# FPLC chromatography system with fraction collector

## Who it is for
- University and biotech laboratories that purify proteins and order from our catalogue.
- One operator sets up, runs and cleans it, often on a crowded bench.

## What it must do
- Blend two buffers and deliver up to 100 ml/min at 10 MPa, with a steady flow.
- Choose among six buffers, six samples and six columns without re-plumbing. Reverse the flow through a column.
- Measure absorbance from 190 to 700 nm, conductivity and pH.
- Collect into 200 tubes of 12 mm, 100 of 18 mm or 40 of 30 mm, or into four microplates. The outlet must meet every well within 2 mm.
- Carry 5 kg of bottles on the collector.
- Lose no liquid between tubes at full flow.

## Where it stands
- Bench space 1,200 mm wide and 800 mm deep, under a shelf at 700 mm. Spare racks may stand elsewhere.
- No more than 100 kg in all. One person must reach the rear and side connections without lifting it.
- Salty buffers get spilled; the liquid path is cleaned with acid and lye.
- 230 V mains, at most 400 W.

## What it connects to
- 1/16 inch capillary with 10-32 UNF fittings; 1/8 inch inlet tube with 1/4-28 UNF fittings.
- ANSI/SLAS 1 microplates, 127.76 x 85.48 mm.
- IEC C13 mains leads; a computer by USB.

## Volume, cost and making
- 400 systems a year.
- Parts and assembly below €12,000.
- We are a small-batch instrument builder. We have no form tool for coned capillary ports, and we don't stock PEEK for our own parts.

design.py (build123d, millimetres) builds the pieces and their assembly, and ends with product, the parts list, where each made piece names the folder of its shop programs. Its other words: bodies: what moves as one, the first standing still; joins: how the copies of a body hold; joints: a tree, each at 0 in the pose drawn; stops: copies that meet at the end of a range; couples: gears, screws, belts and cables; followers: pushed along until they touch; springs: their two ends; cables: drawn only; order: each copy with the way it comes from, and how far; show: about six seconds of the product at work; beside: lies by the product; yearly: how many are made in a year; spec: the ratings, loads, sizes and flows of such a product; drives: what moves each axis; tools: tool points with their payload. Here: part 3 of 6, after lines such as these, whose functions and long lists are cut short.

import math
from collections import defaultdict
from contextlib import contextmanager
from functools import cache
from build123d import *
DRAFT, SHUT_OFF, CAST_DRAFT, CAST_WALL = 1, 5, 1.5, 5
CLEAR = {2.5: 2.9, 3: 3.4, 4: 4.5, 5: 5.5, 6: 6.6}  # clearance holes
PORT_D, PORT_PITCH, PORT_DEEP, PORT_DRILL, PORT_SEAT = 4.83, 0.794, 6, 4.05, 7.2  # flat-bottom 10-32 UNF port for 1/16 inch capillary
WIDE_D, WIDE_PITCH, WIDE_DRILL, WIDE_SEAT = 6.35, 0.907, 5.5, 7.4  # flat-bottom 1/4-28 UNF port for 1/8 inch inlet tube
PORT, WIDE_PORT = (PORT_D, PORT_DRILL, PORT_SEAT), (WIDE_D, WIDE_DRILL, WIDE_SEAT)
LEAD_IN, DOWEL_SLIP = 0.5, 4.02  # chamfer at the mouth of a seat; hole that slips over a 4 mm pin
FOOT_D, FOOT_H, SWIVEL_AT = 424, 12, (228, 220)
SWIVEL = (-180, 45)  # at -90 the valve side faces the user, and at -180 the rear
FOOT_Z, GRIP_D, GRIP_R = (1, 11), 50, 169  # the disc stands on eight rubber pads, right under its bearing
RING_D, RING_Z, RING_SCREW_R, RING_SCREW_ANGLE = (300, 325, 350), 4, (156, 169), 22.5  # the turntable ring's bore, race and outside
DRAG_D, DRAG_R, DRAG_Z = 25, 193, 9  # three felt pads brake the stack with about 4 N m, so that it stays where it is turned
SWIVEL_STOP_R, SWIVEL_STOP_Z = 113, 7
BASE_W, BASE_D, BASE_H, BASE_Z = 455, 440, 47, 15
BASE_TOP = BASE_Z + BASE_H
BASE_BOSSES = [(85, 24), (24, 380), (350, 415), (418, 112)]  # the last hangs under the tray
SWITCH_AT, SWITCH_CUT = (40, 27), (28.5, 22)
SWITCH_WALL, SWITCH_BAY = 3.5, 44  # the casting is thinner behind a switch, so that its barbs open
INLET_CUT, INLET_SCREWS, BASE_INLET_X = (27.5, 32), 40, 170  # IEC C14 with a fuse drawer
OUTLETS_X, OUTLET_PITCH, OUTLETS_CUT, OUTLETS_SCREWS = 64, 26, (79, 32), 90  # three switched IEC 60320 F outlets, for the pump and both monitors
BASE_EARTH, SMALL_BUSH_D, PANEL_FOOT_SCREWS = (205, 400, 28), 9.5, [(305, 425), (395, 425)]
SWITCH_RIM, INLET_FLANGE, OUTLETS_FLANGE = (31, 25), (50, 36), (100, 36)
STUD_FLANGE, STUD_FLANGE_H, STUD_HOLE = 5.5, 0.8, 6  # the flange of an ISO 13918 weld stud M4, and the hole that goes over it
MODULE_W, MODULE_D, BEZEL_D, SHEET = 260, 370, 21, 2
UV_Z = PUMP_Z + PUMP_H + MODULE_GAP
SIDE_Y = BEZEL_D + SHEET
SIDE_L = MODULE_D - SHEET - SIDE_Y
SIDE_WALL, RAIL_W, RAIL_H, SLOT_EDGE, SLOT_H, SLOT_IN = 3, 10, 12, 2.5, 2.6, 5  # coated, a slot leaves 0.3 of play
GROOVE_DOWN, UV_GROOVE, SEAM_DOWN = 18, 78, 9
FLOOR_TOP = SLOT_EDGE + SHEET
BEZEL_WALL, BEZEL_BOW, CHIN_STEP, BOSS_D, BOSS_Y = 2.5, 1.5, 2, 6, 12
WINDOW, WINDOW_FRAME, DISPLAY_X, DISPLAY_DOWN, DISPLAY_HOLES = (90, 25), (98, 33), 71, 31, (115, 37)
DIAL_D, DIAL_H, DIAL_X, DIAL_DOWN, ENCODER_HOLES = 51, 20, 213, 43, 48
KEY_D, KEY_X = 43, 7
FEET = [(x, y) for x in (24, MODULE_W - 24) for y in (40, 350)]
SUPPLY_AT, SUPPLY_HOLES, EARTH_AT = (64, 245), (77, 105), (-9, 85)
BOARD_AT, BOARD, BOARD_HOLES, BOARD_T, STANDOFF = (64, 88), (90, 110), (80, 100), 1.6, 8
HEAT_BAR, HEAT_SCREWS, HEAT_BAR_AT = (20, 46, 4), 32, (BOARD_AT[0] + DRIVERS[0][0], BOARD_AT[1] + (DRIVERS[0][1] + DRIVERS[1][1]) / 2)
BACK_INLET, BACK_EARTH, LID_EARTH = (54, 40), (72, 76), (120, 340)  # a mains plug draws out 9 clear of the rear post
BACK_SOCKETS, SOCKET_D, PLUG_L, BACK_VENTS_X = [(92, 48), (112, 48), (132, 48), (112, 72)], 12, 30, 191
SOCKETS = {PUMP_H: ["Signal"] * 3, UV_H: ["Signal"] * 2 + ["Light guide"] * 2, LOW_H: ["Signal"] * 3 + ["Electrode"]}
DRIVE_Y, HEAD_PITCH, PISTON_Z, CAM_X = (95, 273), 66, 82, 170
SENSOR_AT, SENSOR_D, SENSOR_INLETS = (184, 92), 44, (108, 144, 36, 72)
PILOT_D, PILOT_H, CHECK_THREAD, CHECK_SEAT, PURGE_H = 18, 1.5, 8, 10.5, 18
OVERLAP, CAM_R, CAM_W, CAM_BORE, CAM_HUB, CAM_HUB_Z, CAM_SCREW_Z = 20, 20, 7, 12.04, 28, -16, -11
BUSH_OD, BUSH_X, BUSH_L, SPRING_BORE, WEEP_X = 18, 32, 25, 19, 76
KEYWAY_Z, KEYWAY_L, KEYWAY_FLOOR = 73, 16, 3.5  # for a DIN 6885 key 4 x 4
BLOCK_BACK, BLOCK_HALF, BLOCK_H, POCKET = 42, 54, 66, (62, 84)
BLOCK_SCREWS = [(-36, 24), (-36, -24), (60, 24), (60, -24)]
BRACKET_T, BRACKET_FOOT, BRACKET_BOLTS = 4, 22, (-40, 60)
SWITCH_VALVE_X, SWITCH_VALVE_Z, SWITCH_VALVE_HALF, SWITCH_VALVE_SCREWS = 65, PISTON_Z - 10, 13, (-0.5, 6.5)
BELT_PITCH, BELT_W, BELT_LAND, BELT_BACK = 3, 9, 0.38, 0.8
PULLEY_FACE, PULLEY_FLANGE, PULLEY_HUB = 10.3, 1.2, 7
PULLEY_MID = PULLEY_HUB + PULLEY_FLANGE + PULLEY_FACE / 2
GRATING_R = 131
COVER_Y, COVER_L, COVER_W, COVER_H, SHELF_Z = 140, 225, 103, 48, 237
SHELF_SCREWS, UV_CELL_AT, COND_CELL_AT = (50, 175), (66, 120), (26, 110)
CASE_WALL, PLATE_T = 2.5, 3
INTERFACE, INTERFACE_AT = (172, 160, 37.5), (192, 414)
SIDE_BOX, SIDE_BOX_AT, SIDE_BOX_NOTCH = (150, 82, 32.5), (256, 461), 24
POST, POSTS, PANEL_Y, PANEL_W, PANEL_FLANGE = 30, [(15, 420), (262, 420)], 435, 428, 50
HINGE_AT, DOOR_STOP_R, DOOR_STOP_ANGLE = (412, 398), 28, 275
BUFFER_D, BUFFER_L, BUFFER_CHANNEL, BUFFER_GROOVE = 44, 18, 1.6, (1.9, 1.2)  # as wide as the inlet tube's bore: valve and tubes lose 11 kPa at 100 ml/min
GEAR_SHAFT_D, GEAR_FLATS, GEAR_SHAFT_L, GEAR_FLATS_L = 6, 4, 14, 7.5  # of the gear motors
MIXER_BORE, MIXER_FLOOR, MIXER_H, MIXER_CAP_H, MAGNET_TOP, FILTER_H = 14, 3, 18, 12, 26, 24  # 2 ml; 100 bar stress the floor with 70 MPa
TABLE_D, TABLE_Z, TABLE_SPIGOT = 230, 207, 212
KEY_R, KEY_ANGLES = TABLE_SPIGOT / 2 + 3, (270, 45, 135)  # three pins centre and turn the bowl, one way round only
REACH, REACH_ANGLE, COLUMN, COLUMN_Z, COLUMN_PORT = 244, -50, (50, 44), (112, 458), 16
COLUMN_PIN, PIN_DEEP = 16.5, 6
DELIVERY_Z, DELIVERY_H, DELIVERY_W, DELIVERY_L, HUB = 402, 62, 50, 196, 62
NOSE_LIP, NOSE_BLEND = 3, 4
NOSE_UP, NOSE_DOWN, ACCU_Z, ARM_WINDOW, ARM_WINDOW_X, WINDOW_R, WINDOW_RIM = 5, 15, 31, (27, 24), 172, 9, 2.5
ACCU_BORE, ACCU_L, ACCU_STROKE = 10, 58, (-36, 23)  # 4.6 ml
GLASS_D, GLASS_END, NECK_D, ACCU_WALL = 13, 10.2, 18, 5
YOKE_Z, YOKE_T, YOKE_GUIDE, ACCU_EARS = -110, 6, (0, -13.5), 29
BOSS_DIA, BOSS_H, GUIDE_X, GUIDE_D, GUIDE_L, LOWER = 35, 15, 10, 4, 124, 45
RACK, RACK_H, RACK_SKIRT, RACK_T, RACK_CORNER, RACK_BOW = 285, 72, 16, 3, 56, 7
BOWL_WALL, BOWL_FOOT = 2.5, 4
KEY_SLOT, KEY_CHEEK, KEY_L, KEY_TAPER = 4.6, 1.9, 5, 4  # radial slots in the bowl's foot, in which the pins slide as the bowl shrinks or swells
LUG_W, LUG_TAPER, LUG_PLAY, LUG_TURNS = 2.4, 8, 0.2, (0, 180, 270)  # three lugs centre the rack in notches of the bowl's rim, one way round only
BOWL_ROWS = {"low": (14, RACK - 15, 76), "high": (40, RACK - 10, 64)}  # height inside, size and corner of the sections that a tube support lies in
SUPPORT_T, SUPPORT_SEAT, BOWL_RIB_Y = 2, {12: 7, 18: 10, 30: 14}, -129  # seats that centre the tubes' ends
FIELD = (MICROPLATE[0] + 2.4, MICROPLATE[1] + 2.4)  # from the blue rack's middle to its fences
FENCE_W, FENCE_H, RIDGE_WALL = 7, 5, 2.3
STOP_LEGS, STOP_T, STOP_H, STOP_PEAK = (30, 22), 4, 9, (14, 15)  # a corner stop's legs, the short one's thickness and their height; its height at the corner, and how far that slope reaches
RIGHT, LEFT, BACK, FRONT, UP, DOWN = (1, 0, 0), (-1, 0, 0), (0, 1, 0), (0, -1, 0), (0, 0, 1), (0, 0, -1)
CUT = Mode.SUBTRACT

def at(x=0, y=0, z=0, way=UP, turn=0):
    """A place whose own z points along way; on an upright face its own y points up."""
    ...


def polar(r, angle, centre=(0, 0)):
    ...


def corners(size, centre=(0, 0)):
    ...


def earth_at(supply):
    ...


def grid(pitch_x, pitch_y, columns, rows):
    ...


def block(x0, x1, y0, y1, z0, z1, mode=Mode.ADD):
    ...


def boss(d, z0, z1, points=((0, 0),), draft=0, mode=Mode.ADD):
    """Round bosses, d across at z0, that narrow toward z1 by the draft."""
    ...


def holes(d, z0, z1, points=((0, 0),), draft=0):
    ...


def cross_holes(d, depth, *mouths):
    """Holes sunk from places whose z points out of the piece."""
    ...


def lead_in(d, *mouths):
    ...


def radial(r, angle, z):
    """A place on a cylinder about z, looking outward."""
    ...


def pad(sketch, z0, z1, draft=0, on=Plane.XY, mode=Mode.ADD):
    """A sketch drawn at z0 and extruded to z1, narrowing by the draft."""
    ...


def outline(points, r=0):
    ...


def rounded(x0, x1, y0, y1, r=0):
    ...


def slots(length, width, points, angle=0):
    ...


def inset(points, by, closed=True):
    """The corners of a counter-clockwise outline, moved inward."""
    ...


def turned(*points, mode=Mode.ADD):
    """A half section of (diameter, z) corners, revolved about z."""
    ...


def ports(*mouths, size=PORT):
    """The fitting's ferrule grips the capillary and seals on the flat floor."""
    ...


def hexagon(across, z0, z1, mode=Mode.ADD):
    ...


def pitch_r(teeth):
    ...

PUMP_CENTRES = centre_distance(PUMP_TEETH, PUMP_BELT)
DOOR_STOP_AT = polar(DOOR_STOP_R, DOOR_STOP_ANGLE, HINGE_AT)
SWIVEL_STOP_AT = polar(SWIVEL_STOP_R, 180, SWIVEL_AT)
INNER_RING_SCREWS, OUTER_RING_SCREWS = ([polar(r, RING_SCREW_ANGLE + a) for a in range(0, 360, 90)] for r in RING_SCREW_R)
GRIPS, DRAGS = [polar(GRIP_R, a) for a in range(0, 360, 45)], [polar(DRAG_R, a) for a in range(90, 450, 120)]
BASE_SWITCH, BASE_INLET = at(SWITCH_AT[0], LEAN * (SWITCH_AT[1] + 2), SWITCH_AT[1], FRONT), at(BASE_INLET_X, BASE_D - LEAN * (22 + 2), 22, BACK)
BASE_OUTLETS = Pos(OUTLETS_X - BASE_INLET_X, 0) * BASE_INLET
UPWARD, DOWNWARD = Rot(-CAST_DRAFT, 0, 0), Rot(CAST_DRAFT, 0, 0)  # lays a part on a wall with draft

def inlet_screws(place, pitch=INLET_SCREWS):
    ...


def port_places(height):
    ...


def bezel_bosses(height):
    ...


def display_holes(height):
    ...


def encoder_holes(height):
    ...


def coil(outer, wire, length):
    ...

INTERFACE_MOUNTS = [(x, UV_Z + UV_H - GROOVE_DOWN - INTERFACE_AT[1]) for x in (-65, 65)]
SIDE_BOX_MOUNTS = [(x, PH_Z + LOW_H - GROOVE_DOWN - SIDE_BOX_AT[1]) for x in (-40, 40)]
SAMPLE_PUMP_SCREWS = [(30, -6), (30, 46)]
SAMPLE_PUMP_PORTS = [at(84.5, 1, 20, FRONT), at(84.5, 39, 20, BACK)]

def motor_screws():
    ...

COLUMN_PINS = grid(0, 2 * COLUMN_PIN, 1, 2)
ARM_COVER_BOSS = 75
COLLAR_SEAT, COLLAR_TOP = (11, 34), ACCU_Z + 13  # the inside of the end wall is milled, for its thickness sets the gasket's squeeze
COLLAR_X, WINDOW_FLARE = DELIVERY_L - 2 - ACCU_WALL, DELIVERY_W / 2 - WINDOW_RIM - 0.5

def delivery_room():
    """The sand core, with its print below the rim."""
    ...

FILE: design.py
@cache
def delivery_casting():
    """A hub over the column, a body that is open below, and a flat nose with a lip over its chin. Its own z = 0 is the body's lower edge."""
    w, end = DELIVERY_W / 2, DELIVERY_L
    nose, r = slots(REACH + w - 160, DELIVERY_W - 0.6, [((REACH + w + 160) / 2, 0)]), w - NOSE_LIP
    with BuildSketch() as under:
        with BuildLine():
            Polyline((REACH, r), (end - 8, w - 0.5), (140, w - 0.5), (140, 0.5 - w), (end - 8, 0.5 - w), (REACH, -r))
            ThreePointArc((REACH, -r), (REACH + r, 0), (REACH, r))
        make_face()
    with BuildPart() as blend:
        pad(nose, 0, NOSE_UP + NOSE_BLEND, 4)
        block(0, end - 3, -w, w, 0, DELIVERY_H, CUT)
        pad(rounded(end - 0.1, REACH + 2 * w, NOSE_UP, DELIVERY_H, NOSE_BLEND), -w, w, on=Plane.XZ, mode=CUT)
    with BuildPart() as chin:
        pad(under.sketch, 0, -NOSE_DOWN, 4)
        pad(outline([(130, 0), (160, 0), (REACH - 18, -NOSE_DOWN), (130, -NOSE_DOWN - 1)]), -w - 1, w + 1, on=Plane.XZ, mode=CUT)
    with BuildPart() as arm:
        pad(rounded(0, end, -w, w, 6), 0, DELIVERY_H, 1)
        fillet(arm.edges().group_by(Axis.Z)[-1], 4)
        pad(rounded(-HUB / 2, HUB / 2 + 2, -HUB / 2, HUB / 2, 13), 0, DELIVERY_H + 2, 1)
        pad(nose, 0, NOSE_UP, 4)
        add([blend.part, chin.part])
        add(delivery_room(), mode=CUT)
    return arm.part


def make_delivery_arm():
    (l, h), x = ARM_WINDOW, ARM_WINDOW_X
    with BuildPart() as arm:
        add(delivery_casting())
        holes(28, -NOSE_DOWN, NOSE_UP, [(REACH, 0)])
        lead_in(28, at(REACH, 0, NOSE_UP))
        holes(DOWEL_SLIP, COLUMN_Z[1] - DELIVERY_Z, DELIVERY_H + 2, COLUMN_PINS)
        holes(CLEAR[6], COLUMN_Z[1] - DELIVERY_Z, DELIVERY_H + 2, grid(2 * COLUMN_PORT, 0, 2, 1))
        holes(3, 0, 8, [(ARM_COVER_BOSS, DELIVERY_W / 2 - 7)])
        pad(rounded(x - l / 2, x + l / 2, ACCU_Z - h / 2, ACCU_Z + h / 2, WINDOW_R), -HUB, HUB, on=Plane.XZ, mode=CUT)
        for side in (-1, 1):
            pad(rounded(x - l / 2 - 4, x + l / 2 + 4, ACCU_Z - h / 2 - 4, ACCU_Z + h / 2 + 4, WINDOW_R + 4), side * (WINDOW_FLARE + 4), side * WINDOW_FLARE, 45, on=Plane.XZ, mode=CUT)
        pad(rounded(COLLAR_X - COLLAR_SEAT[0], COLLAR_X, -COLLAR_SEAT[1] / 2, COLLAR_SEAT[1] / 2, 5.1), -NOSE_DOWN, COLLAR_TOP, mode=CUT)
        cross_holes(NECK_D + 0.2, 10, at(DELIVERY_L + 1, 0, ACCU_Z, RIGHT))
        block(DELIVERY_L - 2, DELIVERY_L + 1, -HUB, HUB, 10, DELIVERY_H, CUT)
        cross_holes(5, 14, at(REACH + DELIVERY_W / 2, 0, -6, RIGHT))
    return arm.part


def make_arm_cover():
    with BuildPart() as cover:
        pad(rounded(HUB / 2 + 2, 140, 1 - DELIVERY_W / 2, DELIVERY_W / 2 - 1, 3), -1, 0)
        holes(CLEAR[3], -1, 0, [(ARM_COVER_BOSS, DELIVERY_W / 2 - 7)])
    return cover.part


def cap_form():
    with BuildPart() as form:
        pad(rounded(1.2 - HUB / 2, HUB / 2 + 0.8, 1.2 - HUB / 2, HUB / 2 - 1.2, 12), 0, 9, 3)
        fillet(form.edges().group_by(Axis.Z)[-1], 2.5)
    return form.part


def make_column_cap():
    with BuildPart() as room:
        pad(rounded(3.7 - HUB / 2, HUB / 2 - 1.7, 3.7 - HUB / 2, HUB / 2 - 3.7, 9.5), 0, 6.5, 3)
        fillet(room.edges().group_by(Axis.Z)[-1], 1.3)
    with BuildPart() as cap:
        add(cap_form())
        add(room.part, mode=CUT)
        boss(13.5, 6.5, 3, grid(2 * COLUMN_PORT, 0, 2, 1), DRAFT)  # sockets for the knurled heads of the column's screws
        holes(9.96, 3, 6.5, grid(2 * COLUMN_PORT, 0, 2, 1), 0.6)
    return cap.part


def make_accumulator_neck():
    """Bonded flush with the glass's end. Its own z = 0 is the cap's seat on the arm; the thread draws the collar against the inside of the wall."""
    bore, relief, collar = GLASS_D + 0.05, NECK_D - 1.4, -ACCU_WALL
    with BuildPart() as neck:
        turned((bore, GLASS_END), (15, GLASS_END), (15, 6), (NECK_D - 1, 6), (NECK_D, 5.5), (NECK_D, -2), (relief, -2.7), (relief, collar), (24, collar), (24, collar - 3), (bore + 1, collar - 3), (bore, collar - 2.5))
    return neck.part


def make_accumulator_flange():
    """Bonded to the glass's rear end; it carries the motor and the guide"""
    with BuildPart() as flange:
        turned((ACCU_BORE + 1, 0), (36, 0), (36, 6), (GLASS_D + 1, 6), (GLASS_D + 0.05, 5.5), (GLASS_D + 0.05, 1), (ACCU_BORE + 1, 1))
        holes(3, 0, 6, grid(ACCU_EARS, 0, 2, 1))
        holes(4.05, 0, 6, [YOKE_GUIDE])
    return flange.part


def make_accumulator_yoke():
    """Locked on the tail of the motor's rod, it slides on the guide and keeps the rod from turning"""
    with BuildPart() as yoke:
        pad(slots(10 - YOKE_GUIDE[1], 10, [(0, YOKE_GUIDE[1] / 2)], 90), 0, YOKE_T)
        holes(3, 0, YOKE_T)
        holes(4.1, 0, YOKE_T, [YOKE_GUIDE])
    return yoke.part


CAP_PORTS, CAP_PORT_Z = (70, 200), 14


def cap_port(angle):
    return radial(15, angle, CAP_PORT_Z)


def make_accumulator_cap():
    with BuildPart() as cap:
        turned((NECK_D, 0), (30, 0), (30, 17), (27, 19), (0, 19), (0, 15), (2, 15), (2, 11), (15.2, 11), (15.2, 9), (NECK_D - 1, 9), (NECK_D - 1, 7.5), (NECK_D, 7.5))
        ports(*map(cap_port, CAP_PORTS))
        cross_holes(1, 15, *map(cap_port, CAP_PORTS))
    return cap.part


def make_accumulator_piston():
    with BuildPart() as piston:
        turned((3, 0), (ACCU_BORE - 0.08, 0), (ACCU_BORE - 0.08, 6.5), (8.4, 6.5), (8.4, 7.9), (ACCU_BORE - 0.08, 7.9), (ACCU_BORE - 0.08, 10), (0, 10), (0, 6.5), (3, 6.5))
    return piston.part


def make_guide_boss():
    with BuildPart() as guide:
        turned((5, -NOSE_UP - NOSE_DOWN), (27, -NOSE_UP - NOSE_DOWN), (27.9, 0.5 - NOSE_UP - NOSE_DOWN), (27.9, 0), (BOSS_DIA, 0), (BOSS_DIA, BOSS_H - 1), (BOSS_DIA - 2, BOSS_H), (5, BOSS_H))
        holes(GUIDE_D + 0.05, -NOSE_UP - NOSE_DOWN, BOSS_H, grid(2 * GUIDE_X, 0, 2, 1))
        cross_holes(4, 7.5, at(-BOSS_DIA / 2, 0, BOSS_H / 2, LEFT))
    return guide.part


CLIP_Z = (6 + 11 + NOSE_DOWN + NOSE_UP + BOSS_H + LOWER, GUIDE_L - 2)  # grooves for the stop clip and the spring's clip


def make_guide_rod():
    grooves = [corner for z in CLIP_Z for corner in ((GUIDE_D, z), (3.2, z), (3.2, z + 0.65), (GUIDE_D, z + 0.65))]
    with BuildPart() as rod:
        turned((0, 0), (3.4, 0), (GUIDE_D, 0.3), *grooves, (GUIDE_D, GUIDE_L), (0, GUIDE_L))
    return rod.part


GUIDE_SPRING_L = CLIP_Z[1] - CLIP_Z[0] + LOWER


def make_guide_spring():
    return coil(5.6, 0.45, GUIDE_SPRING_L)


def make_sensor_holder():
    """Its neck is the upper stop, and takes the nozzle capillary."""
    with BuildPart() as holder:
        pad(rounded(-18, 18, -12, 12, 3), -6, 0)
        boss(9, 0, 11)
        boss(4, 0, 2.5, corners((30, 18)))
        holes(1.7, -6, 11)
        cross_holes(3, 4.5, at(0, 4.5, 5, BACK))
        holes(GUIDE_D - 0.02, -6, 0, grid(2 * GUIDE_X, 0, 2, 1))
    return holder.part


def make_drop_sensor():
    with BuildPart() as fork:
        pad(rounded(-18, 18, -11, 11, 2), -17, 0)
        block(-8, 8, -11, 11, -17, -14, CUT)
        pad(rounded(-8, 8, -20, 8, 3.2), -14, -6, mode=CUT)
        holes(5, -6, 0)
        cross_holes(3.05, 10, at(18, 0, -12, RIGHT), at(-18, 0, -12, LEFT))
    return fork.part


# ======== Racks

def rack_plan(size, corner, bow):
    """A square with bowed sides and round corners."""
    h = size / 2
    with BuildSketch(mode=Mode.PRIVATE) as plan:
        with BuildLine():
            for a in (0, 90, 180, 270):
                ThreePointArc(*[Vector(p).rotate(Axis.Z, a) for p in ((h - 2 * bow, 2 * bow - h), (h, 0), (h - 2 * bow, h - 2 * bow))])
        make_face()
        fillet(plan.vertices(), corner)
    return plan.sketch


@cache
def bowl_form(by=0):
    rim = RACK_H - RACK_T
    (low, *wide), high = BOWL_ROWS.values()
    rows = [(BOWL_FOOT + by, RACK - 30, 92), (low - 1 + by / BOWL_WALL, *wide), high, (rim + 0.01 * bool(by), RACK - 8.4, RACK_CORNER - 4)]  # height, size, corner
    with BuildPart() as form:
        loft([(Pos(0, 0, z) * rack_plan(size - 2 * by, corner - by, RACK_BOW)).face() for z, size, corner in rows], ruled=True)
    return form.part


def bowl_notches():
    """The shape of the core's plugs, which stand out past the wall."""
    half = (LUG_W + LUG_PLAY) / 2
    with BuildPart(mode=Mode.PRIVATE) as plugs:
        for turn in LUG_TURNS:
            pad(Rot(0, 0, turn) * rounded(-half, half, 3.2 - RACK / 2, BOWL_RIB_Y), RACK_H - RACK_T, RACK_H - RACK_T - 5, SHUT_OFF - 1)
    return plugs.part


def make_bowl():
    """Slots in the foot take the turntable's pins, a rib keys the tube support, and notches in the rim key the rack"""
    half = KEY_SLOT / 2
    with BuildPart() as room:
        add(bowl_form(BOWL_WALL))
        pad(rounded(-1.3, 1.3, -RACK / 2, BOWL_RIB_Y), BOWL_FOOT, 46, 0.6, mode=CUT)
    with BuildPart() as bowl:
        add(bowl_form())
        turned((TABLE_SPIGOT + 1, 0), (TABLE_SPIGOT + 5, 0), (TABLE_SPIGOT + 5.4, BOWL_FOOT), (TABLE_SPIGOT + 0.6, BOWL_FOOT))
        for angle in KEY_ANGLES:
            pad(Rot(0, 0, angle) * rounded(KEY_R - 2, KEY_R - 2 + KEY_L, -half - KEY_CHEEK, half + KEY_CHEEK), BOWL_FOOT, 0, DRAFT)
            pad(Rot(0, 0, angle) * rounded(KEY_R - KEY_L, KEY_R + KEY_L, -half, half), 0, BOWL_FOOT, KEY_TAPER, mode=CUT)
        add(room.part, mode=CUT)
        add(bowl_notches(), mode=CUT)
    return bowl.part


@cache
def rack_form(by=0):
    with BuildPart() as form:
        pad(rack_plan(RACK - 2 * by, RACK_CORNER - by, RACK_BOW), -RACK_SKIRT - 0.01 * bool(by), -by, 2)
        if not by:
            fillet(form.edges().group_by(Axis.Z)[-1], 3)
    return form.part


RED_SEATS, BLUE_SEATS = [(x, y) for x, y in grid(37.5, 37.5, 7, 7) if min(abs(x), abs(y)) < 100], grid(38, 226, 4, 2)
VIOLET_SEATS, YELLOW_SEATS, YELLOW_WIDE_SEATS = grid(15, 14.2, 15, 16), grid(19.6, 19.8, 10, 12), grid(230, 36, 2, 4)


def rack_skin(wide=()):
    with BuildPart() as skin:
        add(rack_form())
        if wide:
            holes(32.6, 0, -1, wide, 45)
    return skin.part


def rack(wide=(), narrow=(), d=0, skin=None):
    """A skirted top with collared seats for 30 mm tubes and plain ones for smaller tubes."""
    with BuildPart() as top:
        add(skin or rack_skin(wide))
        add(rack_form(RACK_T), mode=CUT)
        for turn in LUG_TURNS:
            pad(Rot(0, 0, turn) * rounded(-LUG_W / 2, LUG_W / 2, 2 - RACK / 2, 9 - RACK / 2), -RACK_T, -RACK_T - 4, LUG_TAPER)  # enters a notch of the bowl
        pad(rounded(RACK / 2 - 9, RACK / 2 - 3.7, -7, 7, 1), -RACK_T, 0.4 - RACK_T, 3, mode=CUT)  # clears the bowl's gate mark
        if wide:
            boss(34, -RACK_T, -13, wide, 1)
            holes(30.6, -1, -13, wide, -1)
        if narrow:
            holes(d + 0.6, -RACK_T, 0, narrow)
    return top.part


def make_red_rack():
    return rack(wide=RED_SEATS)


def make_violet_rack():
    return rack(narrow=VIOLET_SEATS, d=12)


def make_yellow_rack():
    return rack(wide=YELLOW_WIDE_SEATS, narrow=YELLOW_SEATS, d=18)


def blue_skin():
    """Four microplates lie between its fences, corner stops and short ribs."""
    (l, w), (long, short), (peak, slope) = FIELD, STOP_LEGS, STOP_PEAK
    legs = [(l - long, w), (l, w), (l, w - short), (l + STOP_T, w - short), (l + STOP_T, w + FENCE_W), (l - long, w + FENCE_W)]
    with BuildPart() as stops:
        pad(outline(legs) & rack_plan(RACK - 1.4, RACK_CORNER, RACK_BOW), -RACK_T, peak, 2)
        pad(outline([(l - long - 1, STOP_H - 2), (l - slope, STOP_H), (l - 3, peak), (l - long - 1, peak + 1)]), -RACK, 0, on=Plane.XZ, mode=CUT)
        pad(outline([(w - short - 1, STOP_H - 2), (w - slope + 3, STOP_H), (w - 3, peak), (w - short - 1, peak + 1)]), 0, RACK, on=Plane.YZ, mode=CUT)
        mirror(about=Plane.YZ)
        mirror(about=Plane.XZ)
    with BuildPart() as skin:
        add([rack_skin(BLUE_SEATS), stops.part])
        for s in (-1, 1):
            pad(rounded(long - l - 2, l - long + 2, s * w, s * (w + FENCE_W)), 0, FENCE_H, 5)
        pad(slots(14, 2.6, [(x, 0) for x in (-112, -26, 26, 112)]), 0, 6, 2)
        pad(slots(14, 2.6, [(0, y) for y in (-66, -22, 22, 66)], 90), 0, 6, 2)
    return skin.part

def make_blue_rack():
    (l, w), long, core = FIELD, STOP_LEGS[0], FENCE_W - 2 * RIDGE_WALL + 0.4
    with BuildPart() as top:
        add(rack(BLUE_SEATS, skin=blue_skin()))
        for y in (w + FENCE_W / 2, -w - FENCE_W / 2):  # fences and stops are hollow from below
            pad(slots(2 * (l - long), core, [(0, y)]), -RACK_T, FENCE_H - RIDGE_WALL, 2, mode=CUT)
            pad(slots(long - 5, core, [(s * (l - long / 2 + 0.5), y) for s in (-1, 1)]), -RACK_T, STOP_H - 2 - RIDGE_WALL, 2, mode=CUT)
            pad(slots(9, core - 0.1, [(s * (l - 3.6), y) for s in (-1, 1)]), -RACK_T, STOP_H, 2, mode=CUT)
    return top.part


SUPPORT_ROW = {"Violet": BOWL_ROWS["high"], "Red": BOWL_ROWS["low"], "Yellow": BOWL_ROWS["low"]}


def tube_support(colour, seats):
    """Lies in the bowl, and holds the tubes' ends level and plumb under the rack's holes"""
    _, size, corner = SUPPORT_ROW[colour]
    with BuildPart() as plate:
        pad(rack_plan(size - 2 * BOWL_WALL - 0.04, corner - BOWL_WALL, RACK_BOW), 0, SUPPORT_T)
        pad(rounded(-1.8, 1.8, -RACK / 2, BOWL_RIB_Y + 0.5, 0.5), 0, SUPPORT_T, mode=CUT)
        for d, spots in seats.items():
            holes(SUPPORT_SEAT[d], 0, SUPPORT_T, spots)
    return plate.part


def make_violet_support():
    return tube_support("Violet", {12: VIOLET_SEATS})


def make_red_support():
    return tube_support("Red", {30: RED_SEATS})


def make_yellow_support():
    return tube_support("Yellow", {18: YELLOW_SEATS, 30: YELLOW_WIDE_SEATS})


# ======== Bought parts, drawn simply

CAP_HEAD = {2.5: 4.5, 3: 5.5, 4: 7, 5: 8.5, 6: 10}
BUTTON_HEAD = {3: (5.7, 1.65), 4: (7.6, 2.2), 5: (9.5, 2.75), 6: (10.5, 3.3)}
PAN_HEAD = {2.9: (5.5, 2.4), 3.5: (6.6, 2.9)}
BEARINGS = {"688": (8, 10.8, 16, 5), "6001": (12, 17.1, 28, 8), "6004": (20, 27, 42, 12)}  # bore, inner ring, outside, width
STEPPERS = {11: (28.2, 32, 23, 2.5, 22, 5, 20), 17: (42.3, 34, 31, 3, 22, 5, 24), 23: (56.4, 76, 47.14, 4, 38.1, 8, 21)}  # side, length, pitch, thread, pilot, shaft, its length


def revolved(*points):
    with BuildPart() as part:
        turned(*points)
    return part.part


def sleeve(inner, outer, z0, z1):
    return revolved((inner, z0), (outer, z0), (outer, z1), (inner, z1))


def cap_screw(d, length):
    with BuildPart() as screw:
        turned((0, -length), (d, -length), (d, 0), (CAP_HEAD[d], 0), (CAP_HEAD[d], d), (0, d))
        hexagon(0.8 * d, d / 2, d, CUT)
    return screw.part


def button_screw(d, length):
    head, high = BUTTON_HEAD[d]
    with BuildPart() as screw:
        turned((0, -length), (d, -length), (d, 0), (head, 0), (head, 0.25 * high), (0.55 * head, high), (0, high))
        hexagon(0.6 * d, high / 3, high, CUT)
    return screw.part


def countersunk_screw(d, length):
    return revolved((0, -length), (d, -length), (d, -0.62 * d), (2.24 * d, 0), (0, 0))


def tapping_screw(d, length):
    head, high = PAN_HEAD[d]
    return revolved((0, -length), (0.6, -length), (d, 0.8 * d - length), (d, 0), (head, 0), (head, 0.55 * high), (0.65 * head, high), (0, high))


def set_screw(d, length):
    with BuildPart() as screw:
        boss(d, -length, 0)
        hexagon(d / 2, -1.5, 0, CUT)
    return screw.part


def pillar(d, length):
    with BuildPart() as spacer:
        hexagon(CAP_HEAD[d], 0, length)
        boss(d, -6, 0)
        holes(d, length - 9, length)
    return spacer.part


def anchor_pin(length):
    """A grooved pin with a neck for a spring's hook."""
    return revolved((0, 0), (3, 0), (3, length - 2.8), (2, length - 2.6), (2, length - 1.4), (3, length - 1.2), (3, length), (0, length))


def hexagon_nut(across, d, high):
    with BuildPart() as nut:
        hexagon(across, 0, high)
        holes(d, 0, high)
    return nut.part


def bush(d, bore, wall):
    return revolved((bore, 1.5), (d + 3, 1.5), (d + 3, 0), (d, 0), (d, -wall), (1.07 * d, -wall), (d, -wall - 3), (bore, -wall - 3))


def make_swivel_inner_ring():
    with BuildPart() as ring:
        turned((RING_D[0], 1), (RING_D[1], 1), (RING_D[1], 8), (RING_D[0], 8))
        holes(4, 1, 8, INNER_RING_SCREWS)
    return ring.part


def make_swivel_outer_ring():
    with BuildPart() as ring:
        turned((RING_D[1] + 0.1, 0), (RING_D[2], 0), (RING_D[2], 7), (RING_D[1] + 0.1, 7))
        holes(4, 0, 7, OUTER_RING_SCREWS)
    return ring.part


def make_diamond_pin():
    """Its head is relieved along y, the line to the round pin, and takes up 0.08 either way."""
    with BuildPart() as pin:
        boss(4, 0, PIN_DEEP)
        boss(3.97, PIN_DEEP, 2 * PIN_DEEP)
        for s in (-1, 1):
            pad(outline([(-2.4, s * 0.4), (0, s * 1.5), (2.4, s * 0.4), (2.4, s * 3), (-2.4, s * 3)]), PIN_DEEP, 2 * PIN_DEEP, mode=CUT)
    return pin.part


def make_earth_tag():
    with BuildPart() as tag:
        pad(slots(17, 8, [(4.5, 0)]), 0, 0.8)
        boss(5, 0.8, 8, [(9, 0)])
        holes(4.3, 0, 0.8)
    return tag.part


def make_square_nut():
    with BuildPart() as nut:
        block(-2.75, 2.75, -2.75, 2.75, -1.8, 0)
        holes(3, -1.8, 0)
    return nut.part


def inner_ring(name):
    bore, ring, _, width = BEARINGS[name]
    return sleeve(bore, ring, 0, width)


def outer_ring(name):
    _, ring, outside, width = BEARINGS[name]
    return revolved((ring + 0.1, 0.3), (outside - 3, 0.3), (outside - 3, 0), (outside, 0), (outside, width), (outside - 3, width), (outside - 3, width - 0.3), (ring + 0.1, width - 0.3))


def o_ring(bore, cord):
    with BuildPart() as ring:
        Torus((bore + cord) / 2, cord / 2)
    return ring.part


def make_e_clip():
    with BuildPart() as clip:
        boss(7, 0, 0.6)
        holes(3.2, 0, 0.6)
        block(0, 4, -1.35, 1.35, 0, 0.6, CUT)
    return clip.part


def stepper_case(frame):
    side, length, pitch, thread, pilot, shaft, _ = STEPPERS[frame]
    with BuildPart() as motor:
        block(-side / 2, side / 2, -side / 2, side / 2, -length, 0)
        chamfer(motor.edges().filter_by(Axis.Z), 2.5)
        boss(pilot, 0, 1.6)
        holes(shaft + 0.1, -length + 4, 1.6)
        if frame == 11:  # bolted through from the rear
            holes(thread + 0.2, -length, 0, corners((pitch, pitch)))
        else:
            holes(thread, -5.5, 0, corners((pitch, pitch)))
    return motor.part


def stepper_shaft(frame, reach=0):
    _, length, _, _, _, d, out = STEPPERS[frame]
    with BuildPart() as shaft:
        boss(d, 4.1 - length, reach or out)
        if not reach:
            block(-d, d, d / 2 - 0.5, d, out - 17, out, CUT)
    return shaft.part


def pulley(teeth, bore, hub, keyed=False):
    """Its hub stands on z = 0, with a set screw's thread along y."""
    r, step = pitch_r(teeth) - BELT_LAND, 360 / teeth
    rim = [polar(r - sunk, (k + f) * step) for k in range(teeth) for f, sunk in ((0, 0), (0.35, 0), (0.5, 1.28), (0.85, 1.28))]
    with BuildPart() as wheel:
        boss(hub, 0, PULLEY_HUB)
        for z in (PULLEY_HUB, PULLEY_HUB + PULLEY_FLANGE + PULLEY_FACE):
            boss(round(2 * r + 4), z, z + PULLEY_FLANGE)
        holes(bore, 0, 20)
        cross_holes(3, hub / 2, at(0, hub / 2, PULLEY_HUB / 2, BACK))
        pad(toothed(rim, bore), PULLEY_MID - PULLEY_FACE / 2, PULLEY_MID + PULLEY_FACE / 2)
        if keyed:
            block(-2.01, 2.01, -bore / 2 - 1.8, 0, 0, 20, CUT)
    return wheel.part


def make_parallel_key():
    with BuildPart() as key:
        pad(slots(KEYWAY_L, 4, [(0, 0)], 90), 0, 4)
    return key.part


def toothed(rim, bore):
    with BuildSketch(mode=Mode.PRIVATE) as sketch:
        Polygon(*rim, align=None)
        Circle(bore / 2, mode=CUT)
    return sketch.sketch


def belt(teeth, centres):
    """Round the second pulley at the origin and the first at x = centres; teeth are drawn on the free runs."""
    far, near = map(pitch_r, teeth)
    lean = math.degrees(math.acos((near - far) / centres))

    def loop(grow, toothed_runs):
        with BuildSketch(mode=Mode.PRIVATE) as sketch:
            with BuildLine():
                CenterArc((0, 0), near + grow, lean, 360 - 2 * lean)
                CenterArc((centres, 0), far + grow, -lean, 2 * lean)
                for a in (lean, -lean):
                    start, end, inward = Vector(polar(near + grow, a)), Vector(polar(far + grow, a, (centres, 0))), Vector(polar(-1.1, a))
                    run, count = (end - start).normalized(), int((end - start).length / BELT_PITCH)
                    points = [start + run * (k + f) * BELT_PITCH + inward * up for k in range(4, count - 3) for f, up in ((0, 0), (0.15, 1), (0.5, 1), (0.65, 0))]
                    Polyline(start, *points * toothed_runs, end)
            make_face()
        return sketch.sketch
    with BuildPart() as band:
        pad(loop(BELT_BACK, False), -BELT_W / 2, BELT_W / 2)
        pad(loop(-BELT_LAND, True), -BELT_W / 2, BELT_W / 2, mode=CUT)
    return band.part


def make_gear_motor():
    with BuildPart() as motor:
        turned((6.1, 2), (12, 2), (12, 0), (32, 0), (32, -24), (30, -24), (30, -50), (24, -50), (24, -56), (0, -56), (0, -12), (6.1, -12))
        holes(3, -6, 0, motor_screws())
    return motor.part


def make_gear_motor_shaft():
    d, top = GEAR_SHAFT_D, GEAR_SHAFT_L
    with BuildPart() as shaft:
        turned((0, -11.9), (d, -11.9), (d, top - LEAD_IN), (d - 2 * LEAD_IN, top), (0, top))
        for side in (-1, 1):
            block(-d, d, side * GEAR_FLATS / 2, side * d, top - GEAR_FLATS_L, top, CUT)
    return shaft.part


def make_linear_stepper():
    with BuildPart() as motor:
        boss(22, -22, 0)
        pad(slots(36, 9, [(0, 0)]), -1.5, 0)
        holes(CLEAR[3], -1.5, 0, grid(ACCU_EARS, 0, 2, 1))
        holes(3.1, -22, 0)
    return motor.part


def make_power_supply():
    with BuildPart() as supply:
        block(-48.5, 48.5, -64.5, 64.5, 0, 30)
        holes(3, 0, 3, corners(SUPPLY_HOLES))
        holes(4, 16, 30, [(x, 56) for x, _ in grid(9.5, 0, 7, 1)])
    return supply.part


def panel_part(cut, rim, depth, rise, panel=0):
    """A body that passes a cut-out; one that snaps in has a barb on two sides."""
    with BuildPart() as body:
        pad(rounded(-rim[0] / 2, rim[0] / 2, -rim[1] / 2, rim[1] / 2, 2), 0, rise)
        pad(rounded(0.2 - cut[0] / 2, cut[0] / 2 - 0.2, 0.2 - cut[1] / 2, cut[1] / 2 - 0.2, 1), -depth, 0)
        for s in (-1, 1) if panel else ():
            pad(outline([(s * (cut[0] / 2 - 1), -panel), (s * (cut[0] / 2 + 0.5), -panel), (s * (cut[0] / 2 - 1), -panel - 7)]), -3, 3, on=Plane.XZ)
    return body.part


PLUG_FACE, PLUG_PINS = [(12, -5), (12, 6), (7, 11), (-7, 11), (-12, 6), (-12, -5)], [(-7, 1), (7, 1), (0, 5)]


def make_mains_inlet():
    with BuildPart() as inlet:
        add(panel_part(INLET_CUT, INLET_FLANGE, 22, 3))
        pad(outline(PLUG_FACE), -14, 3, mode=CUT)
        for x, y in PLUG_PINS:
            block(x - 1, x + 1, y - 2, y + 2, -14, -2)
        holes(CLEAR[3], 0, 3, grid(INLET_SCREWS, 0, 2, 1))
    return inlet.part


def make_mains_plug():
    with BuildPart() as plug:
        pad(outline(inset(PLUG_FACE, 0.1)), -13.5, 3)
        pad(rounded(-15, 15, -8, 14, 4), 3, 24, 4)
        for x, y in PLUG_PINS:
            block(x - 1, x + 1, y - 2, y + 2, -14, -1, CUT)
    return plug.part


OUTLET_SPOTS = [at(x + 3, turn=90) for x, _ in grid(OUTLET_PITCH, 0, 3, 1)]


def make_mains_outlets():
    """Bars inside join the three outlets to one set of tags."""
    with BuildPart() as strip:
        add(panel_part(OUTLETS_CUT, OUTLETS_FLANGE, 22, 3))
        for spot in OUTLET_SPOTS:
            pad(outline(inset(PLUG_FACE, -1.6)) - outline(PLUG_FACE), -14, 3, on=Plane(spot), mode=CUT)
            for x, y in PLUG_PINS:
                pad(rounded(x - 1, x + 1, y - 2, y + 2), -10, 3, on=Plane(spot), mode=CUT)
        holes(CLEAR[3], 0, 3, grid(OUTLETS_SCREWS, 0, 2, 1))
    return strip.part


def make_outlet_plug():
    with BuildPart() as plug:
        pad(rounded(-15, 15, -8, 14, 3), 3, PLUG_L, 6)
        pad(outline(inset(PLUG_FACE, -1.5)) - outline(inset(PLUG_FACE, -0.1)), -13.5, 3)
        for x, y in PLUG_PINS:
            block(x - 1, x + 1, y - 2, y + 2, -9, 3)
    return plug.part


def make_mains_switch():
    with BuildPart() as switch:
        add(panel_part(SWITCH_CUT, SWITCH_RIM, 20, 2.2, SWITCH_WALL + 0.15))
        pad(outline([(-9, 2.2), (9, 2.2), (9, 6), (0, 3.6), (-9, 3)]), -9, 9, on=Plane.YZ)
    return switch.part


def make_socket():
    """Its own z = 0 is the panel's outer face."""
    return revolved((0, -10), (SOCKET_D, -10), (SOCKET_D, 0), (16, 0), (16, 2), (10, 2), (10, 12), (0, 12))


def make_socket_plug():
    return revolved((10, 3), (14.5, 3), (14.5, 20), (8, PLUG_L), (0, PLUG_L), (0, 12), (10, 12))


def make_lid_seal():
    with BuildPart() as strip:
        block(RAIL_W + 0.2, MODULE_W - RAIL_W - 0.2, -6, 0, -3, 1)
    return strip.part


def make_gap_pad():
    w, l, t = HEAT_BAR
    with BuildPart() as gap_pad:
        block(-w / 2, w / 2, -l / 2, l / 2, t, STANDOFF - SHEET)
    return gap_pad.part


def make_display():
    with BuildPart() as display:
        block(-61, 61, -22, 22, -1.6, 0)
        block(-54.5, 54.5, -16, 16, 0, 7.6)
        block(-49.5, 49.5, -12, 12, 1, 7.6, CUT)
        holes(3.5, -1.6, 0, corners(DISPLAY_HOLES))
    return display.part


def make_display_glass():
    with BuildPart() as glass:
        block(-49.5, 49.5, -12, 12, 1, 7.4)
    return glass.part


def make_encoder():
    with BuildPart() as encoder:
        pad(rounded(-28, 28, -18, 18, 2), -BOSS_Y - 1.6, -BOSS_Y)
        turned((0, -BOSS_Y), (34, -BOSS_Y), (34, 1.5), (22, 1.5), (22, 14), (0, 14))
        boss(4, 14, 18, grid(2 * KEY_X, 0, 2, 1))
        holes(3.2, -BOSS_Y - 1.6, -BOSS_Y, grid(ENCODER_HOLES, 0, 2, 1))
    return encoder.part


def make_home_sensor():
    with BuildPart() as sensor:
        pad(rounded(-23, 4, -4, 4, 1), 0, 3)
        holes(3.2, 0, 3)
    return sensor.part


FITTING_THREAD = 4.8
FITTING_NOSE = [(1.7, -PORT_SEAT), (3.9, -PORT_SEAT), (3.9, -FITTING_THREAD), (PORT_D, -FITTING_THREAD)]


def make_fitting():
    """A finger-tight nut with its ferrule, for 1/16 inch capillary; z = 0 is the mouth of its port."""
    with BuildPart() as fitting:
        turned(*FITTING_NOSE, (PORT_D, 3), (8, 3), (8, 11), (6, 11), (6, 15), (1.7, 15))
        pad(toothed([polar(5.5 - 0.5 * (k % 2), k * 15) for k in range(24)], 7), 3, 11)
    return fitting.part


INLET_THREAD = 4.6


def make_inlet_fitting():
    """The same for 1/8 inch inlet tube."""
    with BuildPart() as fitting:
        turned((3.3, -WIDE_SEAT), (5.3, -WIDE_SEAT), (5.3, -INLET_THREAD), (WIDE_D, -INLET_THREAD), (WIDE_D, 3), (8, 3), (8, 11), (7, 11), (7, 15), (3.3, 15))
        pad(toothed([polar(5.5 - 0.5 * (k % 2), k * 15) for k in range(24)], 7.5), 3, 11)
    return fitting.part


def make_line_filter():
    with BuildPart() as housing:
        turned(*FITTING_NOSE, (PORT_D, 3), (16, 5), (16, FILTER_H), (1.7, FILTER_H))
        ports(at(z=FILTER_H))
    return housing.part


RELIEF_L = 16


def make_relief_valve():
    """Drawn shut. What passes its seat leaves by the holes in its flats, and drips into the tray."""
    with BuildPart() as valve:
        turned(*FITTING_NOSE, (PORT_D, 3), (1.7, 3))
        hexagon(11, 3, RELIEF_L)
        cross_holes(2, 4.5, *[radial(6, a, 10) for a in range(30, 390, 60)])
    return valve.part


RESTRICTOR_PORTS = [at(-10, 0, 8, LEFT), at(z=42)]


def make_restrictor():
    with BuildPart() as restrictor:
        pad(rounded(-10, 7, -7, 7, 2), 0, 15)
        boss(11, 15, 42)
        boss(3, -5, 0)
        holes(1.5, 7, 42)
        ports(*RESTRICTOR_PORTS)
        cross_holes(1, 10, RESTRICTOR_PORTS[0])
    return restrictor.part


def make_uv_cell():
    with BuildPart() as cell:
        turned((1, 0), (16, 0), (16, 20), (1, 20))
        ports(at(z=20), at(way=DOWN))
    return cell.part


def check_valve(inlet):
    """An inlet valve passes toward its nose and is marked by a groove; an outlet valve passes away from it."""
    with BuildPart() as valve:
        boss(6.4, 1 - CHECK_SEAT, -6)
        boss(8, -6, 2)
        hexagon(11, 2, 12)
        holes(1.6, 1 - CHECK_SEAT, 12)
        holes(6, 6, 12)
        if inlet:
            turned((10.6, 3.5), (14, 3.5), (14, 4.5), (10.6, 4.5), mode=CUT)
    return valve.part


RINSE_VALVE_L = 7


def make_rinse_valve():
    """It passes along its own z; either spigot fits the housing or the tube."""
    half = RINSE_VALVE_L / 2
    return revolved((1, -half - 4), (2.04, -half - 4), (2.04, -half), (4.4, -half), (4.4, half), (2.04, half), (2.04, half + 4), (1, half + 4))


SENSOR_PORTS = [radial(SENSOR_D / 2, angle, 14) for angle in (*SENSOR_INLETS, 270)]


def make_pressure_sensor():
    """The four heads' lines meet in it; the last port is the outlet."""
    with BuildPart() as sensor:
        turned((0, -12), (12, -12), (12, 0), (SENSOR_D, 0), (SENSOR_D, 27), (SENSOR_D - 2, 28), (0, 28))
        ports(*SENSOR_PORTS)
        cross_holes(1, SENSOR_D / 2 - 2, *SENSOR_PORTS)
        holes(6, 13, 15)
    return sensor.part


def make_purge_valve():
    with BuildPart() as valve:
        turned((0, -6), (6, -6), (6, 0), (15, 0), (15, PURGE_H), (0, PURGE_H))
        with Locations(at(0, 0, 7, RIGHT)):
            Cylinder(3, 12, align=(Align.CENTER, Align.CENTER, Align.MIN))
        pad(outline([polar(8 - k % 2, k * 15, (0, 7)) for k in range(24)]), 12, 24, on=Plane.YZ)
        holes(1, -6, PURGE_H)
        ports(at(z=PURGE_H))
    return valve.part


def make_inlet_tee():
    with BuildPart() as tee:
        turned((0, -6), (6, -6), (6, 0), (10, 0), (10, 5), (18, 5), (18, 22), (9, 22), (9, 28), (12, 28), (12, 36), (0, 36))
        holes(3.2, -6, 36)
    return tee.part


SWITCH_VALVE_PORTS = [at(0, -SWITCH_VALVE_HALF, 0, FRONT), at(0, SWITCH_VALVE_HALF, 0, BACK)]
SWITCH_VALVE_HOLES = [at(-SWITCH_VALVE_HALF, 0, z, LEFT) for z in SWITCH_VALVE_SCREWS]


def make_switch_valve():
    half = SWITCH_VALVE_HALF
    with BuildPart() as valve:
        pad(rounded(-half, half, -half, half, 6), -10, 10)
        turned((0, 10), (25, 10), (25, 38), (16, 38), (16, 46), (0, 46))
        turned((0, -10), (25, -10), (25, -14), (23, -15), (0, -15))
        cross_holes(3, 7, *SWITCH_VALVE_HOLES)
        ports(*SWITCH_VALVE_PORTS, size=WIDE_PORT)
        cross_holes(BUFFER_CHANNEL, half, *SWITCH_VALVE_PORTS)
        holes(3.2, -15, -5, grid(0, 12, 1, 2))
        holes(BUFFER_CHANNEL, -5, 0, grid(0, 9, 1, 2))
    return valve.part


def make_flash_lamp():
    with BuildPart() as lamp:
        pad(rounded(-17, 17, -28, 28, 4), 0, 3)
        boss(34, 3, 56)
        holes(CLEAR[3], 0, 3, grid(0, 46, 1, 2))
        holes(12, 0, 2)
    return lamp.part


def make_grating():
    with BuildPart() as grating:
        block(-12, 12, 0, 6, -12, 12)
        with Locations((0, 1.2 - GRATING_R, 0)):
            Sphere(GRATING_R, mode=CUT)
    return grating.part


def make_sample_pump():
    with BuildPart() as pump:
        block(8, 56, -1, 41, 0, 42)
        pad(rounded(24, 36, -11, 51, 2), 0, 3)
        holes(CLEAR[4], 0, 3, SAMPLE_PUMP_SCREWS)
        for d, x0, x1 in ((20, 56, 77), (38, 77, 92), (30, 92, 100)):
            with Locations(at((x0 + x1) / 2, 20, 20, RIGHT)):
                Cylinder(d / 2, x1 - x0)
        ports(*SAMPLE_PUMP_PORTS)
    return pump.part


def make_hose_nipple():
    with BuildPart() as nipple:
        turned((0, -5), (6, -5), (6, 0), (4.4, 0), (4.4, 11), (5.2, 11), (4.2, 16), (0, 16))
        hexagon(9, 0, 4)
        holes(3.4, -5, 16)
    return nipple.part


def make_thumb_screw():
    with BuildPart() as screw:
        boss(4, -16, 0)
        pad(outline([polar(7 - 0.4 * (k % 2), k * 7.5) for k in range(48)]), 0, 4)
    return screw.part


# ======== The order of assembly: each put places copies, names their body and says the way they come from

places, bodies, joins, joints, couples, followers, springs, stops, drives, cables = defaultdict(list), defaultdict(list, bench=[]), [], [], [], [], [], [], [], []
frames, riders, steps = [Location()], ["bench"], [[]]


@contextmanager
def within(place=Location(), body=None):
    """What is put inside is measured from place, and rides on body."""
    frames.append(frames[-1] * place)
    riders.append(body or riders[-1])
    yield
    frames.pop()
    riders.pop()


def point(x=0, y=0, z=0):
    return [round(v, 3) for v in (frames[-1] * Pos(x, y, z)).position]


def heading(way, place=Location()):
    place = frames[-1] * place
    return [round(v, 6) for v in (place * Pos(*way)).position - place.position]


def arrival(way, spot=Location(), travel=30):
    """A direction, a list of moves, "wound", or by default the spot's own z."""
    if isinstance(way, str):
        return {"in_place": way}
    if isinstance(way, list):
        return {"path": [heading(move) for move in way]}
    return {"from": heading(way) if way else heading(UP, spot), "travel": travel}


@contextmanager
def group(name, way=UP):
    steps.append([])
    yield
    built = steps.pop()
    steps[-1] += [{"group": name, "steps": built}, {"put": ["@" + name], **arrival(way, travel=400)}]


def copy(piece, spot, body=None):
    places[piece].append(frames[-1] * spot)
    bodies[body or riders[-1]].append(name := f"{piece}-{len(places[piece])}")
    return name


def put(piece, *spots, way=None, body=None, **held):
    """Puts copies of a piece, and gives the last one's name. held: the kind of join and the copy that it is made to."""
    for k, spot in enumerate(spots or [Location()]):
        name, comes = copy(piece, spot, body), arrival(way, spot)
        if k and steps[-1][-1] == {"put": steps[-1][-1]["put"], **comes}:
            steps[-1][-1]["put"].append(name)
        else:
            steps[-1].append({"put": [name], **comes})
        joins.extend([name, other, kind] for kind, other in held.items())
    return name


def unit(fixed, moving, spot, body, way=None):
    """The two parts of a bought unit."""
    names = [copy(fixed, spot), copy(moving, spot, body)]
    steps[-1].append({"put": names, **arrival(way, spot)})
    return names


def bearing(name, spot, body, way, housing, shaft=None, fit="press"):
    """Of a shaft's two inner rings, one that is slid on last is held by retaining compound."""
    outer, inner = unit(f"Bearing {name} outer ring", f"Bearing {name} inner ring", spot, body, way)
    joins.append([outer, housing, "press"])
    if shaft:
        joins.append([inner, shaft, fit])
    return inner


def level(points, z, way=UP):
    return [at(x, y, z, way) for x, y in points]


def joint(name, kind="hinge", origin=(0, 0, 0), axis=UP, on=None, **more):
    joints.append({"name": name, "type": kind, "on": on or riders[-1], "moves": name, "at": point(*origin), "axis": heading(axis), **more})


def stop(name, value, *between):
    stops.append({"joint": name, "at": value, "between": list(between)})


def drive(name, by, rated, peak, speed, **more):
    drives.append({"joint": name, "by": by, "rated": rated, "peak": peak, "speed": speed, "brake": False, **more})


def fit_pulley(piece, spot, bore, body, way):
    """Set screws bear on flats, and are locked with thread compound."""
    name = put(piece, spot, way=way, body=body)
    put("Set screw M3x4", spot * at(0, bore / 2 + 3.5, PULLEY_HUB / 2, BACK), body=body)
    return name


def fit_board(piece, centre, screws, z, carrier):
    """On standoffs whose far face lies at z. Like all standoffs here they are clinched, and drawn without their heads"""
    with within(Pos(*centre, z)):
        put("Standoff M3x8", *level(screws, 0), way=DOWN, press=carrier)
        name = put(piece, at(z=STANDOFF))
        put("Button screw M3x6", *level(screws, STANDOFF + BOARD_T))
    return name


def fit_earth(place):
    """A stud through a sheet whose outer face is z = 0."""
    with within(place):
        put("Earth tag", at(z=SHEET))
        put("Earth stud", at(way=DOWN))
        put("Nut M4", at(z=SHEET + 0.8))


def fit_earth_boss(place):
    """In a tapped boss of a casting; its face is masked."""
    put("Earth tag", place)
    put("Earth stud", place * Pos(0, 0, 0.8))


def fit_inlet(place, piece="Mains inlet"):
    inlet = put(piece, place)
    put("Button screw M3x8", *[spot * Pos(0, 0, 3) for spot in inlet_screws(place)])
    return inlet


def fit_supply(centre, z):
    put("Power supply", at(*centre, z + SHEET))
    put("Button screw M3x4", *level(corners(SUPPLY_HOLES, centre), z, DOWN))
    fit_earth(Pos(*earth_at(centre), z))


def fit_spacers(size, spots, screw="Button screw M4x8", plate=PLATE_T):
    """For a cover, on a plate whose far face is z = 0."""
    put(f"Spacer M4x{size[2] - CASE_WALL:g}", *level(spots, plate))
    put(screw, *level(spots, 0, DOWN))


def fit_cover(piece, size, spots, shift=0, plate=PLATE_T):
    cover = put(piece, at(0, shift, plate))
    put("Button screw M4x8", *level(spots, plate + size[2]))
    return cover


def fit_home_sensor(spot, sheet=0):
    """On a sheet too thin to tap, it takes a nut."""
    put("Home sensor", spot)
    put("Button screw M3x8" if sheet else "Button screw M3x6", spot * Pos(0, 0, 3))
    if sheet:
        put("Nut M3", spot * at(z=-sheet, way=DOWN))


def build_base():
    with group("base"):
        base = put("Base", at(z=BASE_Z))
        put("Mains switch", Pos(0, 0, BASE_Z) * BASE_SWITCH * UPWARD, snap=base)
        fit_inlet(Pos(0, 0, BASE_Z) * BASE_INLET * UPWARD)
        with within(Pos(0, 0, BASE_Z) * BASE_OUTLETS * UPWARD):
            outlets = put("Mains outlets")
            put("Button screw M3x8", *inlet_screws(at(z=3), OUTLETS_SCREWS))
            put("Outlet plug", *OUTLET_SPOTS, press=outlets)  # a plug's contact springs hold it
        fit_earth_boss(Pos(0, 0, BASE_Z) * at(*BASE_EARTH, DOWN, 180))
        put("Rear post", *level(POSTS, BASE_TOP))
        put("Cap screw M6x20", *level(POSTS, BASE_TOP - CAST_WALL, DOWN))
        put("Hinge pin", at(*HINGE_AT, BASE_TOP), press=base)
        door_stop = put("Dowel 8x28", at(*DOOR_STOP_AT, BASE_TOP - 14), press=base)
        pin = put("Dowel 8x20", at(*SWIVEL_STOP_AT, SWIVEL_STOP_Z), way=DOWN, press=base)
        with group("base plate", DOWN):
            plate = put("Base plate", at(z=FOOT_H))
            with within(Pos(*SWIVEL_AT)):
                unit("Swivel inner ring", "Swivel outer ring", at(z=RING_Z), "bench", DOWN)
                put("Button screw M4x8", *level(INNER_RING_SCREWS, BASE_Z))
        put("Button screw M5x12", *level(BASE_BOSSES, FOOT_H, DOWN))
        with within(Pos(*SWIVEL_AT), "bench"):
            with group("foot", DOWN):
                foot = put("Swivel foot")
                drag = put("Drag pad", *level(DRAGS, DRAG_Z), glue=foot)
                put("Grip pad", *level(GRIPS, 0), way=DOWN, glue=foot)
            put("Countersunk screw M4x10", *level(OUTER_RING_SCREWS, FOOT_Z[0], DOWN))
    joint("swivel", origin=(*SWIVEL_AT, FOOT_H), on="bench", range=list(SWIVEL), holds_by=[drag, plate])
    for end in SWIVEL:
        stop("swivel", end, pin, foot)
    return base, door_stop


def build_bezel(name, piece, height):
    with within(at(way=FRONT)):
        with group(f"{name} bezel"):
            put(piece)
            if piece != "Box bezel":
                unit("Display", "Display glass", at(DISPLAY_X, height - DISPLAY_DOWN, -BOSS_Y), None, DOWN)
                encoder, ring = unit("Encoder", "Encoder ring", at(DIAL_X, height - DIAL_DOWN), f"{name} dial", DOWN)
                put("Tapping screw 2.9x9.5", *level(display_holes(height) + encoder_holes(height), -BOSS_Y - 1.6, DOWN))
                put("Dial", at(DIAL_X, height - DIAL_DOWN), body=f"{name} dial", press=ring)  # ring and key stems have crush ribs, drawn plain
                put("Key", *[at(DIAL_X, height - DIAL_DOWN, 14, turn=a) for a in (0, 180)], press=encoder)
                joint(f"{name} dial", origin=(DIAL_X, height - DIAL_DOWN, 0))
        put("Tapping screw 2.9x9.5", *level(bezel_bosses(height), -SIDE_Y, DOWN))


@contextmanager
def module(name, z, height, kind, sides, bezel_piece, under):
    """A case of two extruded sides; what is put inside goes on its floor, which then slides in from the rear."""
    powered = bezel_piece != "Box bezel"
    with within(Pos(0, 0, z)), group(name, [(0, 0, 5), (0, -460, 0)]):
        put(sides[0], at(0, SIDE_Y, 0, BACK), way=UP)
        put(f"{kind} front", at(0, SIDE_Y, 0, FRONT))
        put(sides[1], at(MODULE_W, SIDE_Y + SIDE_L, 0, FRONT), way=RIGHT)
        put("Tapping screw 3.5x13", *[at(x, BEZEL_D, h, FRONT) for x, h in port_places(height)])
        build_bezel(name, bezel_piece, height)
        with group(f"{name} floor", BACK):
            floor = put("Module floor" if powered else "Module lid", at(z=SLOT_EDGE))
            if powered:
                fit_supply(SUPPLY_AT, SLOT_EDGE)
            yield floor
        if name == "pump":
            build_pump_heads()
        for x, way, y, h in GROOVE_NUTS[name]:
            put("Square nut", at(x, y, h - z, way), way=BACK)
        with group(f"{name} lid", BACK):
            lid = put("Module lid", at(z=height - FLOOR_TOP))
            if powered:
                with within(at(*LID_EARTH, height - FLOOR_TOP, DOWN, 180)):
                    put("Weld stud", weld=lid)
                    put("Earth tag", at(z=STUD_FLANGE_H))
                    put("Nut M4", at(z=STUD_FLANGE_H + 0.8))
        with group(f"{name} back", BACK):
            back = put(f"{kind} back" if powered else "Low front", at(0, MODULE_D, 0, FRONT))
            if powered:
                socket = at(BACK_INLET[0], MODULE_D, BACK_INLET[1], BACK)
                inlet = fit_inlet(socket, "Module inlet")
                put("Nut M3", *[spot * at(z=-SHEET, way=DOWN) for spot in inlet_screws(socket)])
                put("Mains plug", socket, press=inlet)  # a plug's contact springs hold it
                for use, (x, h) in zip(SOCKETS[height], BACK_SOCKETS):
                    with within(at(x, MODULE_D, h, BACK)):
                        outlet = put(f"{use} socket")
                        put("Socket nut", at(z=-SHEET, way=DOWN))
                        put(f"{use} plug", press=outlet)
                put("Lid seal", at(0, MODULE_D - SHEET, height - FLOOR_TOP), way=FRONT, glue=back)  # keeps spills off the inlet
                fit_earth(at(BACK_EARTH[0], MODULE_D, BACK_EARTH[1], FRONT, -90))
        put("Tapping screw 3.5x13", *[at(x, MODULE_D, h, BACK) for x, h in port_places(height)])  # their seats are masked, so that they earth the sides and the front
        for spot in level(FEET, SLOT_EDGE):
            joins.append([put("Low foot" if name == "pump" else "Tall foot", spot, way=DOWN, glue=floor), under, "rests"])


GROOVE_NUTS = {"pump": [], "box": [],
               "uv": [(1.8, LEFT, INTERFACE_AT[0] + x, INTERFACE_AT[1] + h) for x, h in INTERFACE_MOUNTS] + [(MODULE_W - 1.8, RIGHT, COVER_Y + y, UV_Z + UV_GROOVE) for y in SHELF_SCREWS],
               "ph": [(MODULE_W - 1.8, RIGHT, SIDE_BOX_AT[0] + x, SIDE_BOX_AT[1] + h) for x, h in SIDE_BOX_MOUNTS]}
PISTONS = [(-HEAD_PITCH / 2, "Front cam"), (HEAD_PITCH / 2, "Rear cam")]
lobes = {}

def build_pump_drive(name):
    cam, rotor, back = f"{name} cam", f"{name} motor", BLOCK_HALF + BRACKET_T
    with group(f"{name} drive"):
        pump = put("Pump block")
        put("Rod bush", *[at(BUSH_X, y, 0, RIGHT) for y, _ in PISTONS], way=[(80, 0, 0)], press=pump)
        spots = [at(0, y, 0, way, turn) for (y, _), way, turn in zip(PISTONS, (FRONT, BACK), (0, 180))]
        for (y, piece), spot in zip(PISTONS, spots):
            lobes[name, y] = put(piece, spot, way=UP, body=cam)
        shaft = put("Cam shaft", at(way=BACK), body=cam)
        put("Set screw M4x10", *[spot * at(0, 15.5, CAM_SCREW_Z, BACK) for spot in spots], body=cam)
        for side, way in ((-1, FRONT), (1, BACK)):
            put("Shaft spacer", at(0, side * (HEAD_PITCH + CAM_W) / 2, 0, way), body=cam)
            bearing("6001", at(0, side * (BLOCK_HALF - 8), 0, way), cam, way, pump, shaft)
        put("Pump bracket", way=BACK)
        put("Cap screw M4x10", *[at(x, back, z, BACK) for x, z in BLOCK_SCREWS])
        motor = unit("Pump motor", "Pump motor shaft", at(-PUMP_CENTRES, BLOCK_HALF, 0, BACK), rotor, FRONT)
        put("Button screw M4x8", *[at(x, back, z, BACK) for x, z in corners((47.14, 47.14), (-PUMP_CENTRES, 0))])
        fit_home_sensor(at(42, back, 0, BACK, 180))
        small = fit_pulley("Pulley 20", at(-PUMP_CENTRES, BLOCK_HALF + 3, 0, BACK), 8, rotor, BACK)
        belt_y = BLOCK_HALF + 3 + PULLEY_MID
        put("Parallel key", at(0, KEYWAY_Z, -KEYWAY_FLOOR, DOWN), body=cam)
        with group(f"{name} wheel", BACK):
            large = put("Cam pulley", at(0, belt_y + PULLEY_MID, 0, FRONT), body=cam)
            put("Home magnet", at(0, belt_y - PULLEY_FACE / 2 - PULLEY_FLANGE, 24, FRONT), body=cam, glue=large)
        put("Set screw M3x4", at(0, belt_y + PULLEY_MID - PULLEY_HUB / 2, 9.5), body=cam)
        band = put("Pump belt", at(0, belt_y, 0, BACK), way="wound")
    put("Button screw M4x6", *level([(x, BLOCK_HALF - BRACKET_FOOT + 12) for x in BRACKET_BOLTS], SLOT_EDGE - PISTON_Z, DOWN))
    joint(cam, axis=BACK)
    joint(rotor, origin=(-PUMP_CENTRES, 0, 0), axis=BACK)
    couples.append({"follows": rotor, "drive": cam, "between": [small, large], "belt": band})
    drive(cam, motor, 1.9, 5.7, 1050)  # a third of 1.9 N m through 3 : 1; 175 rpm
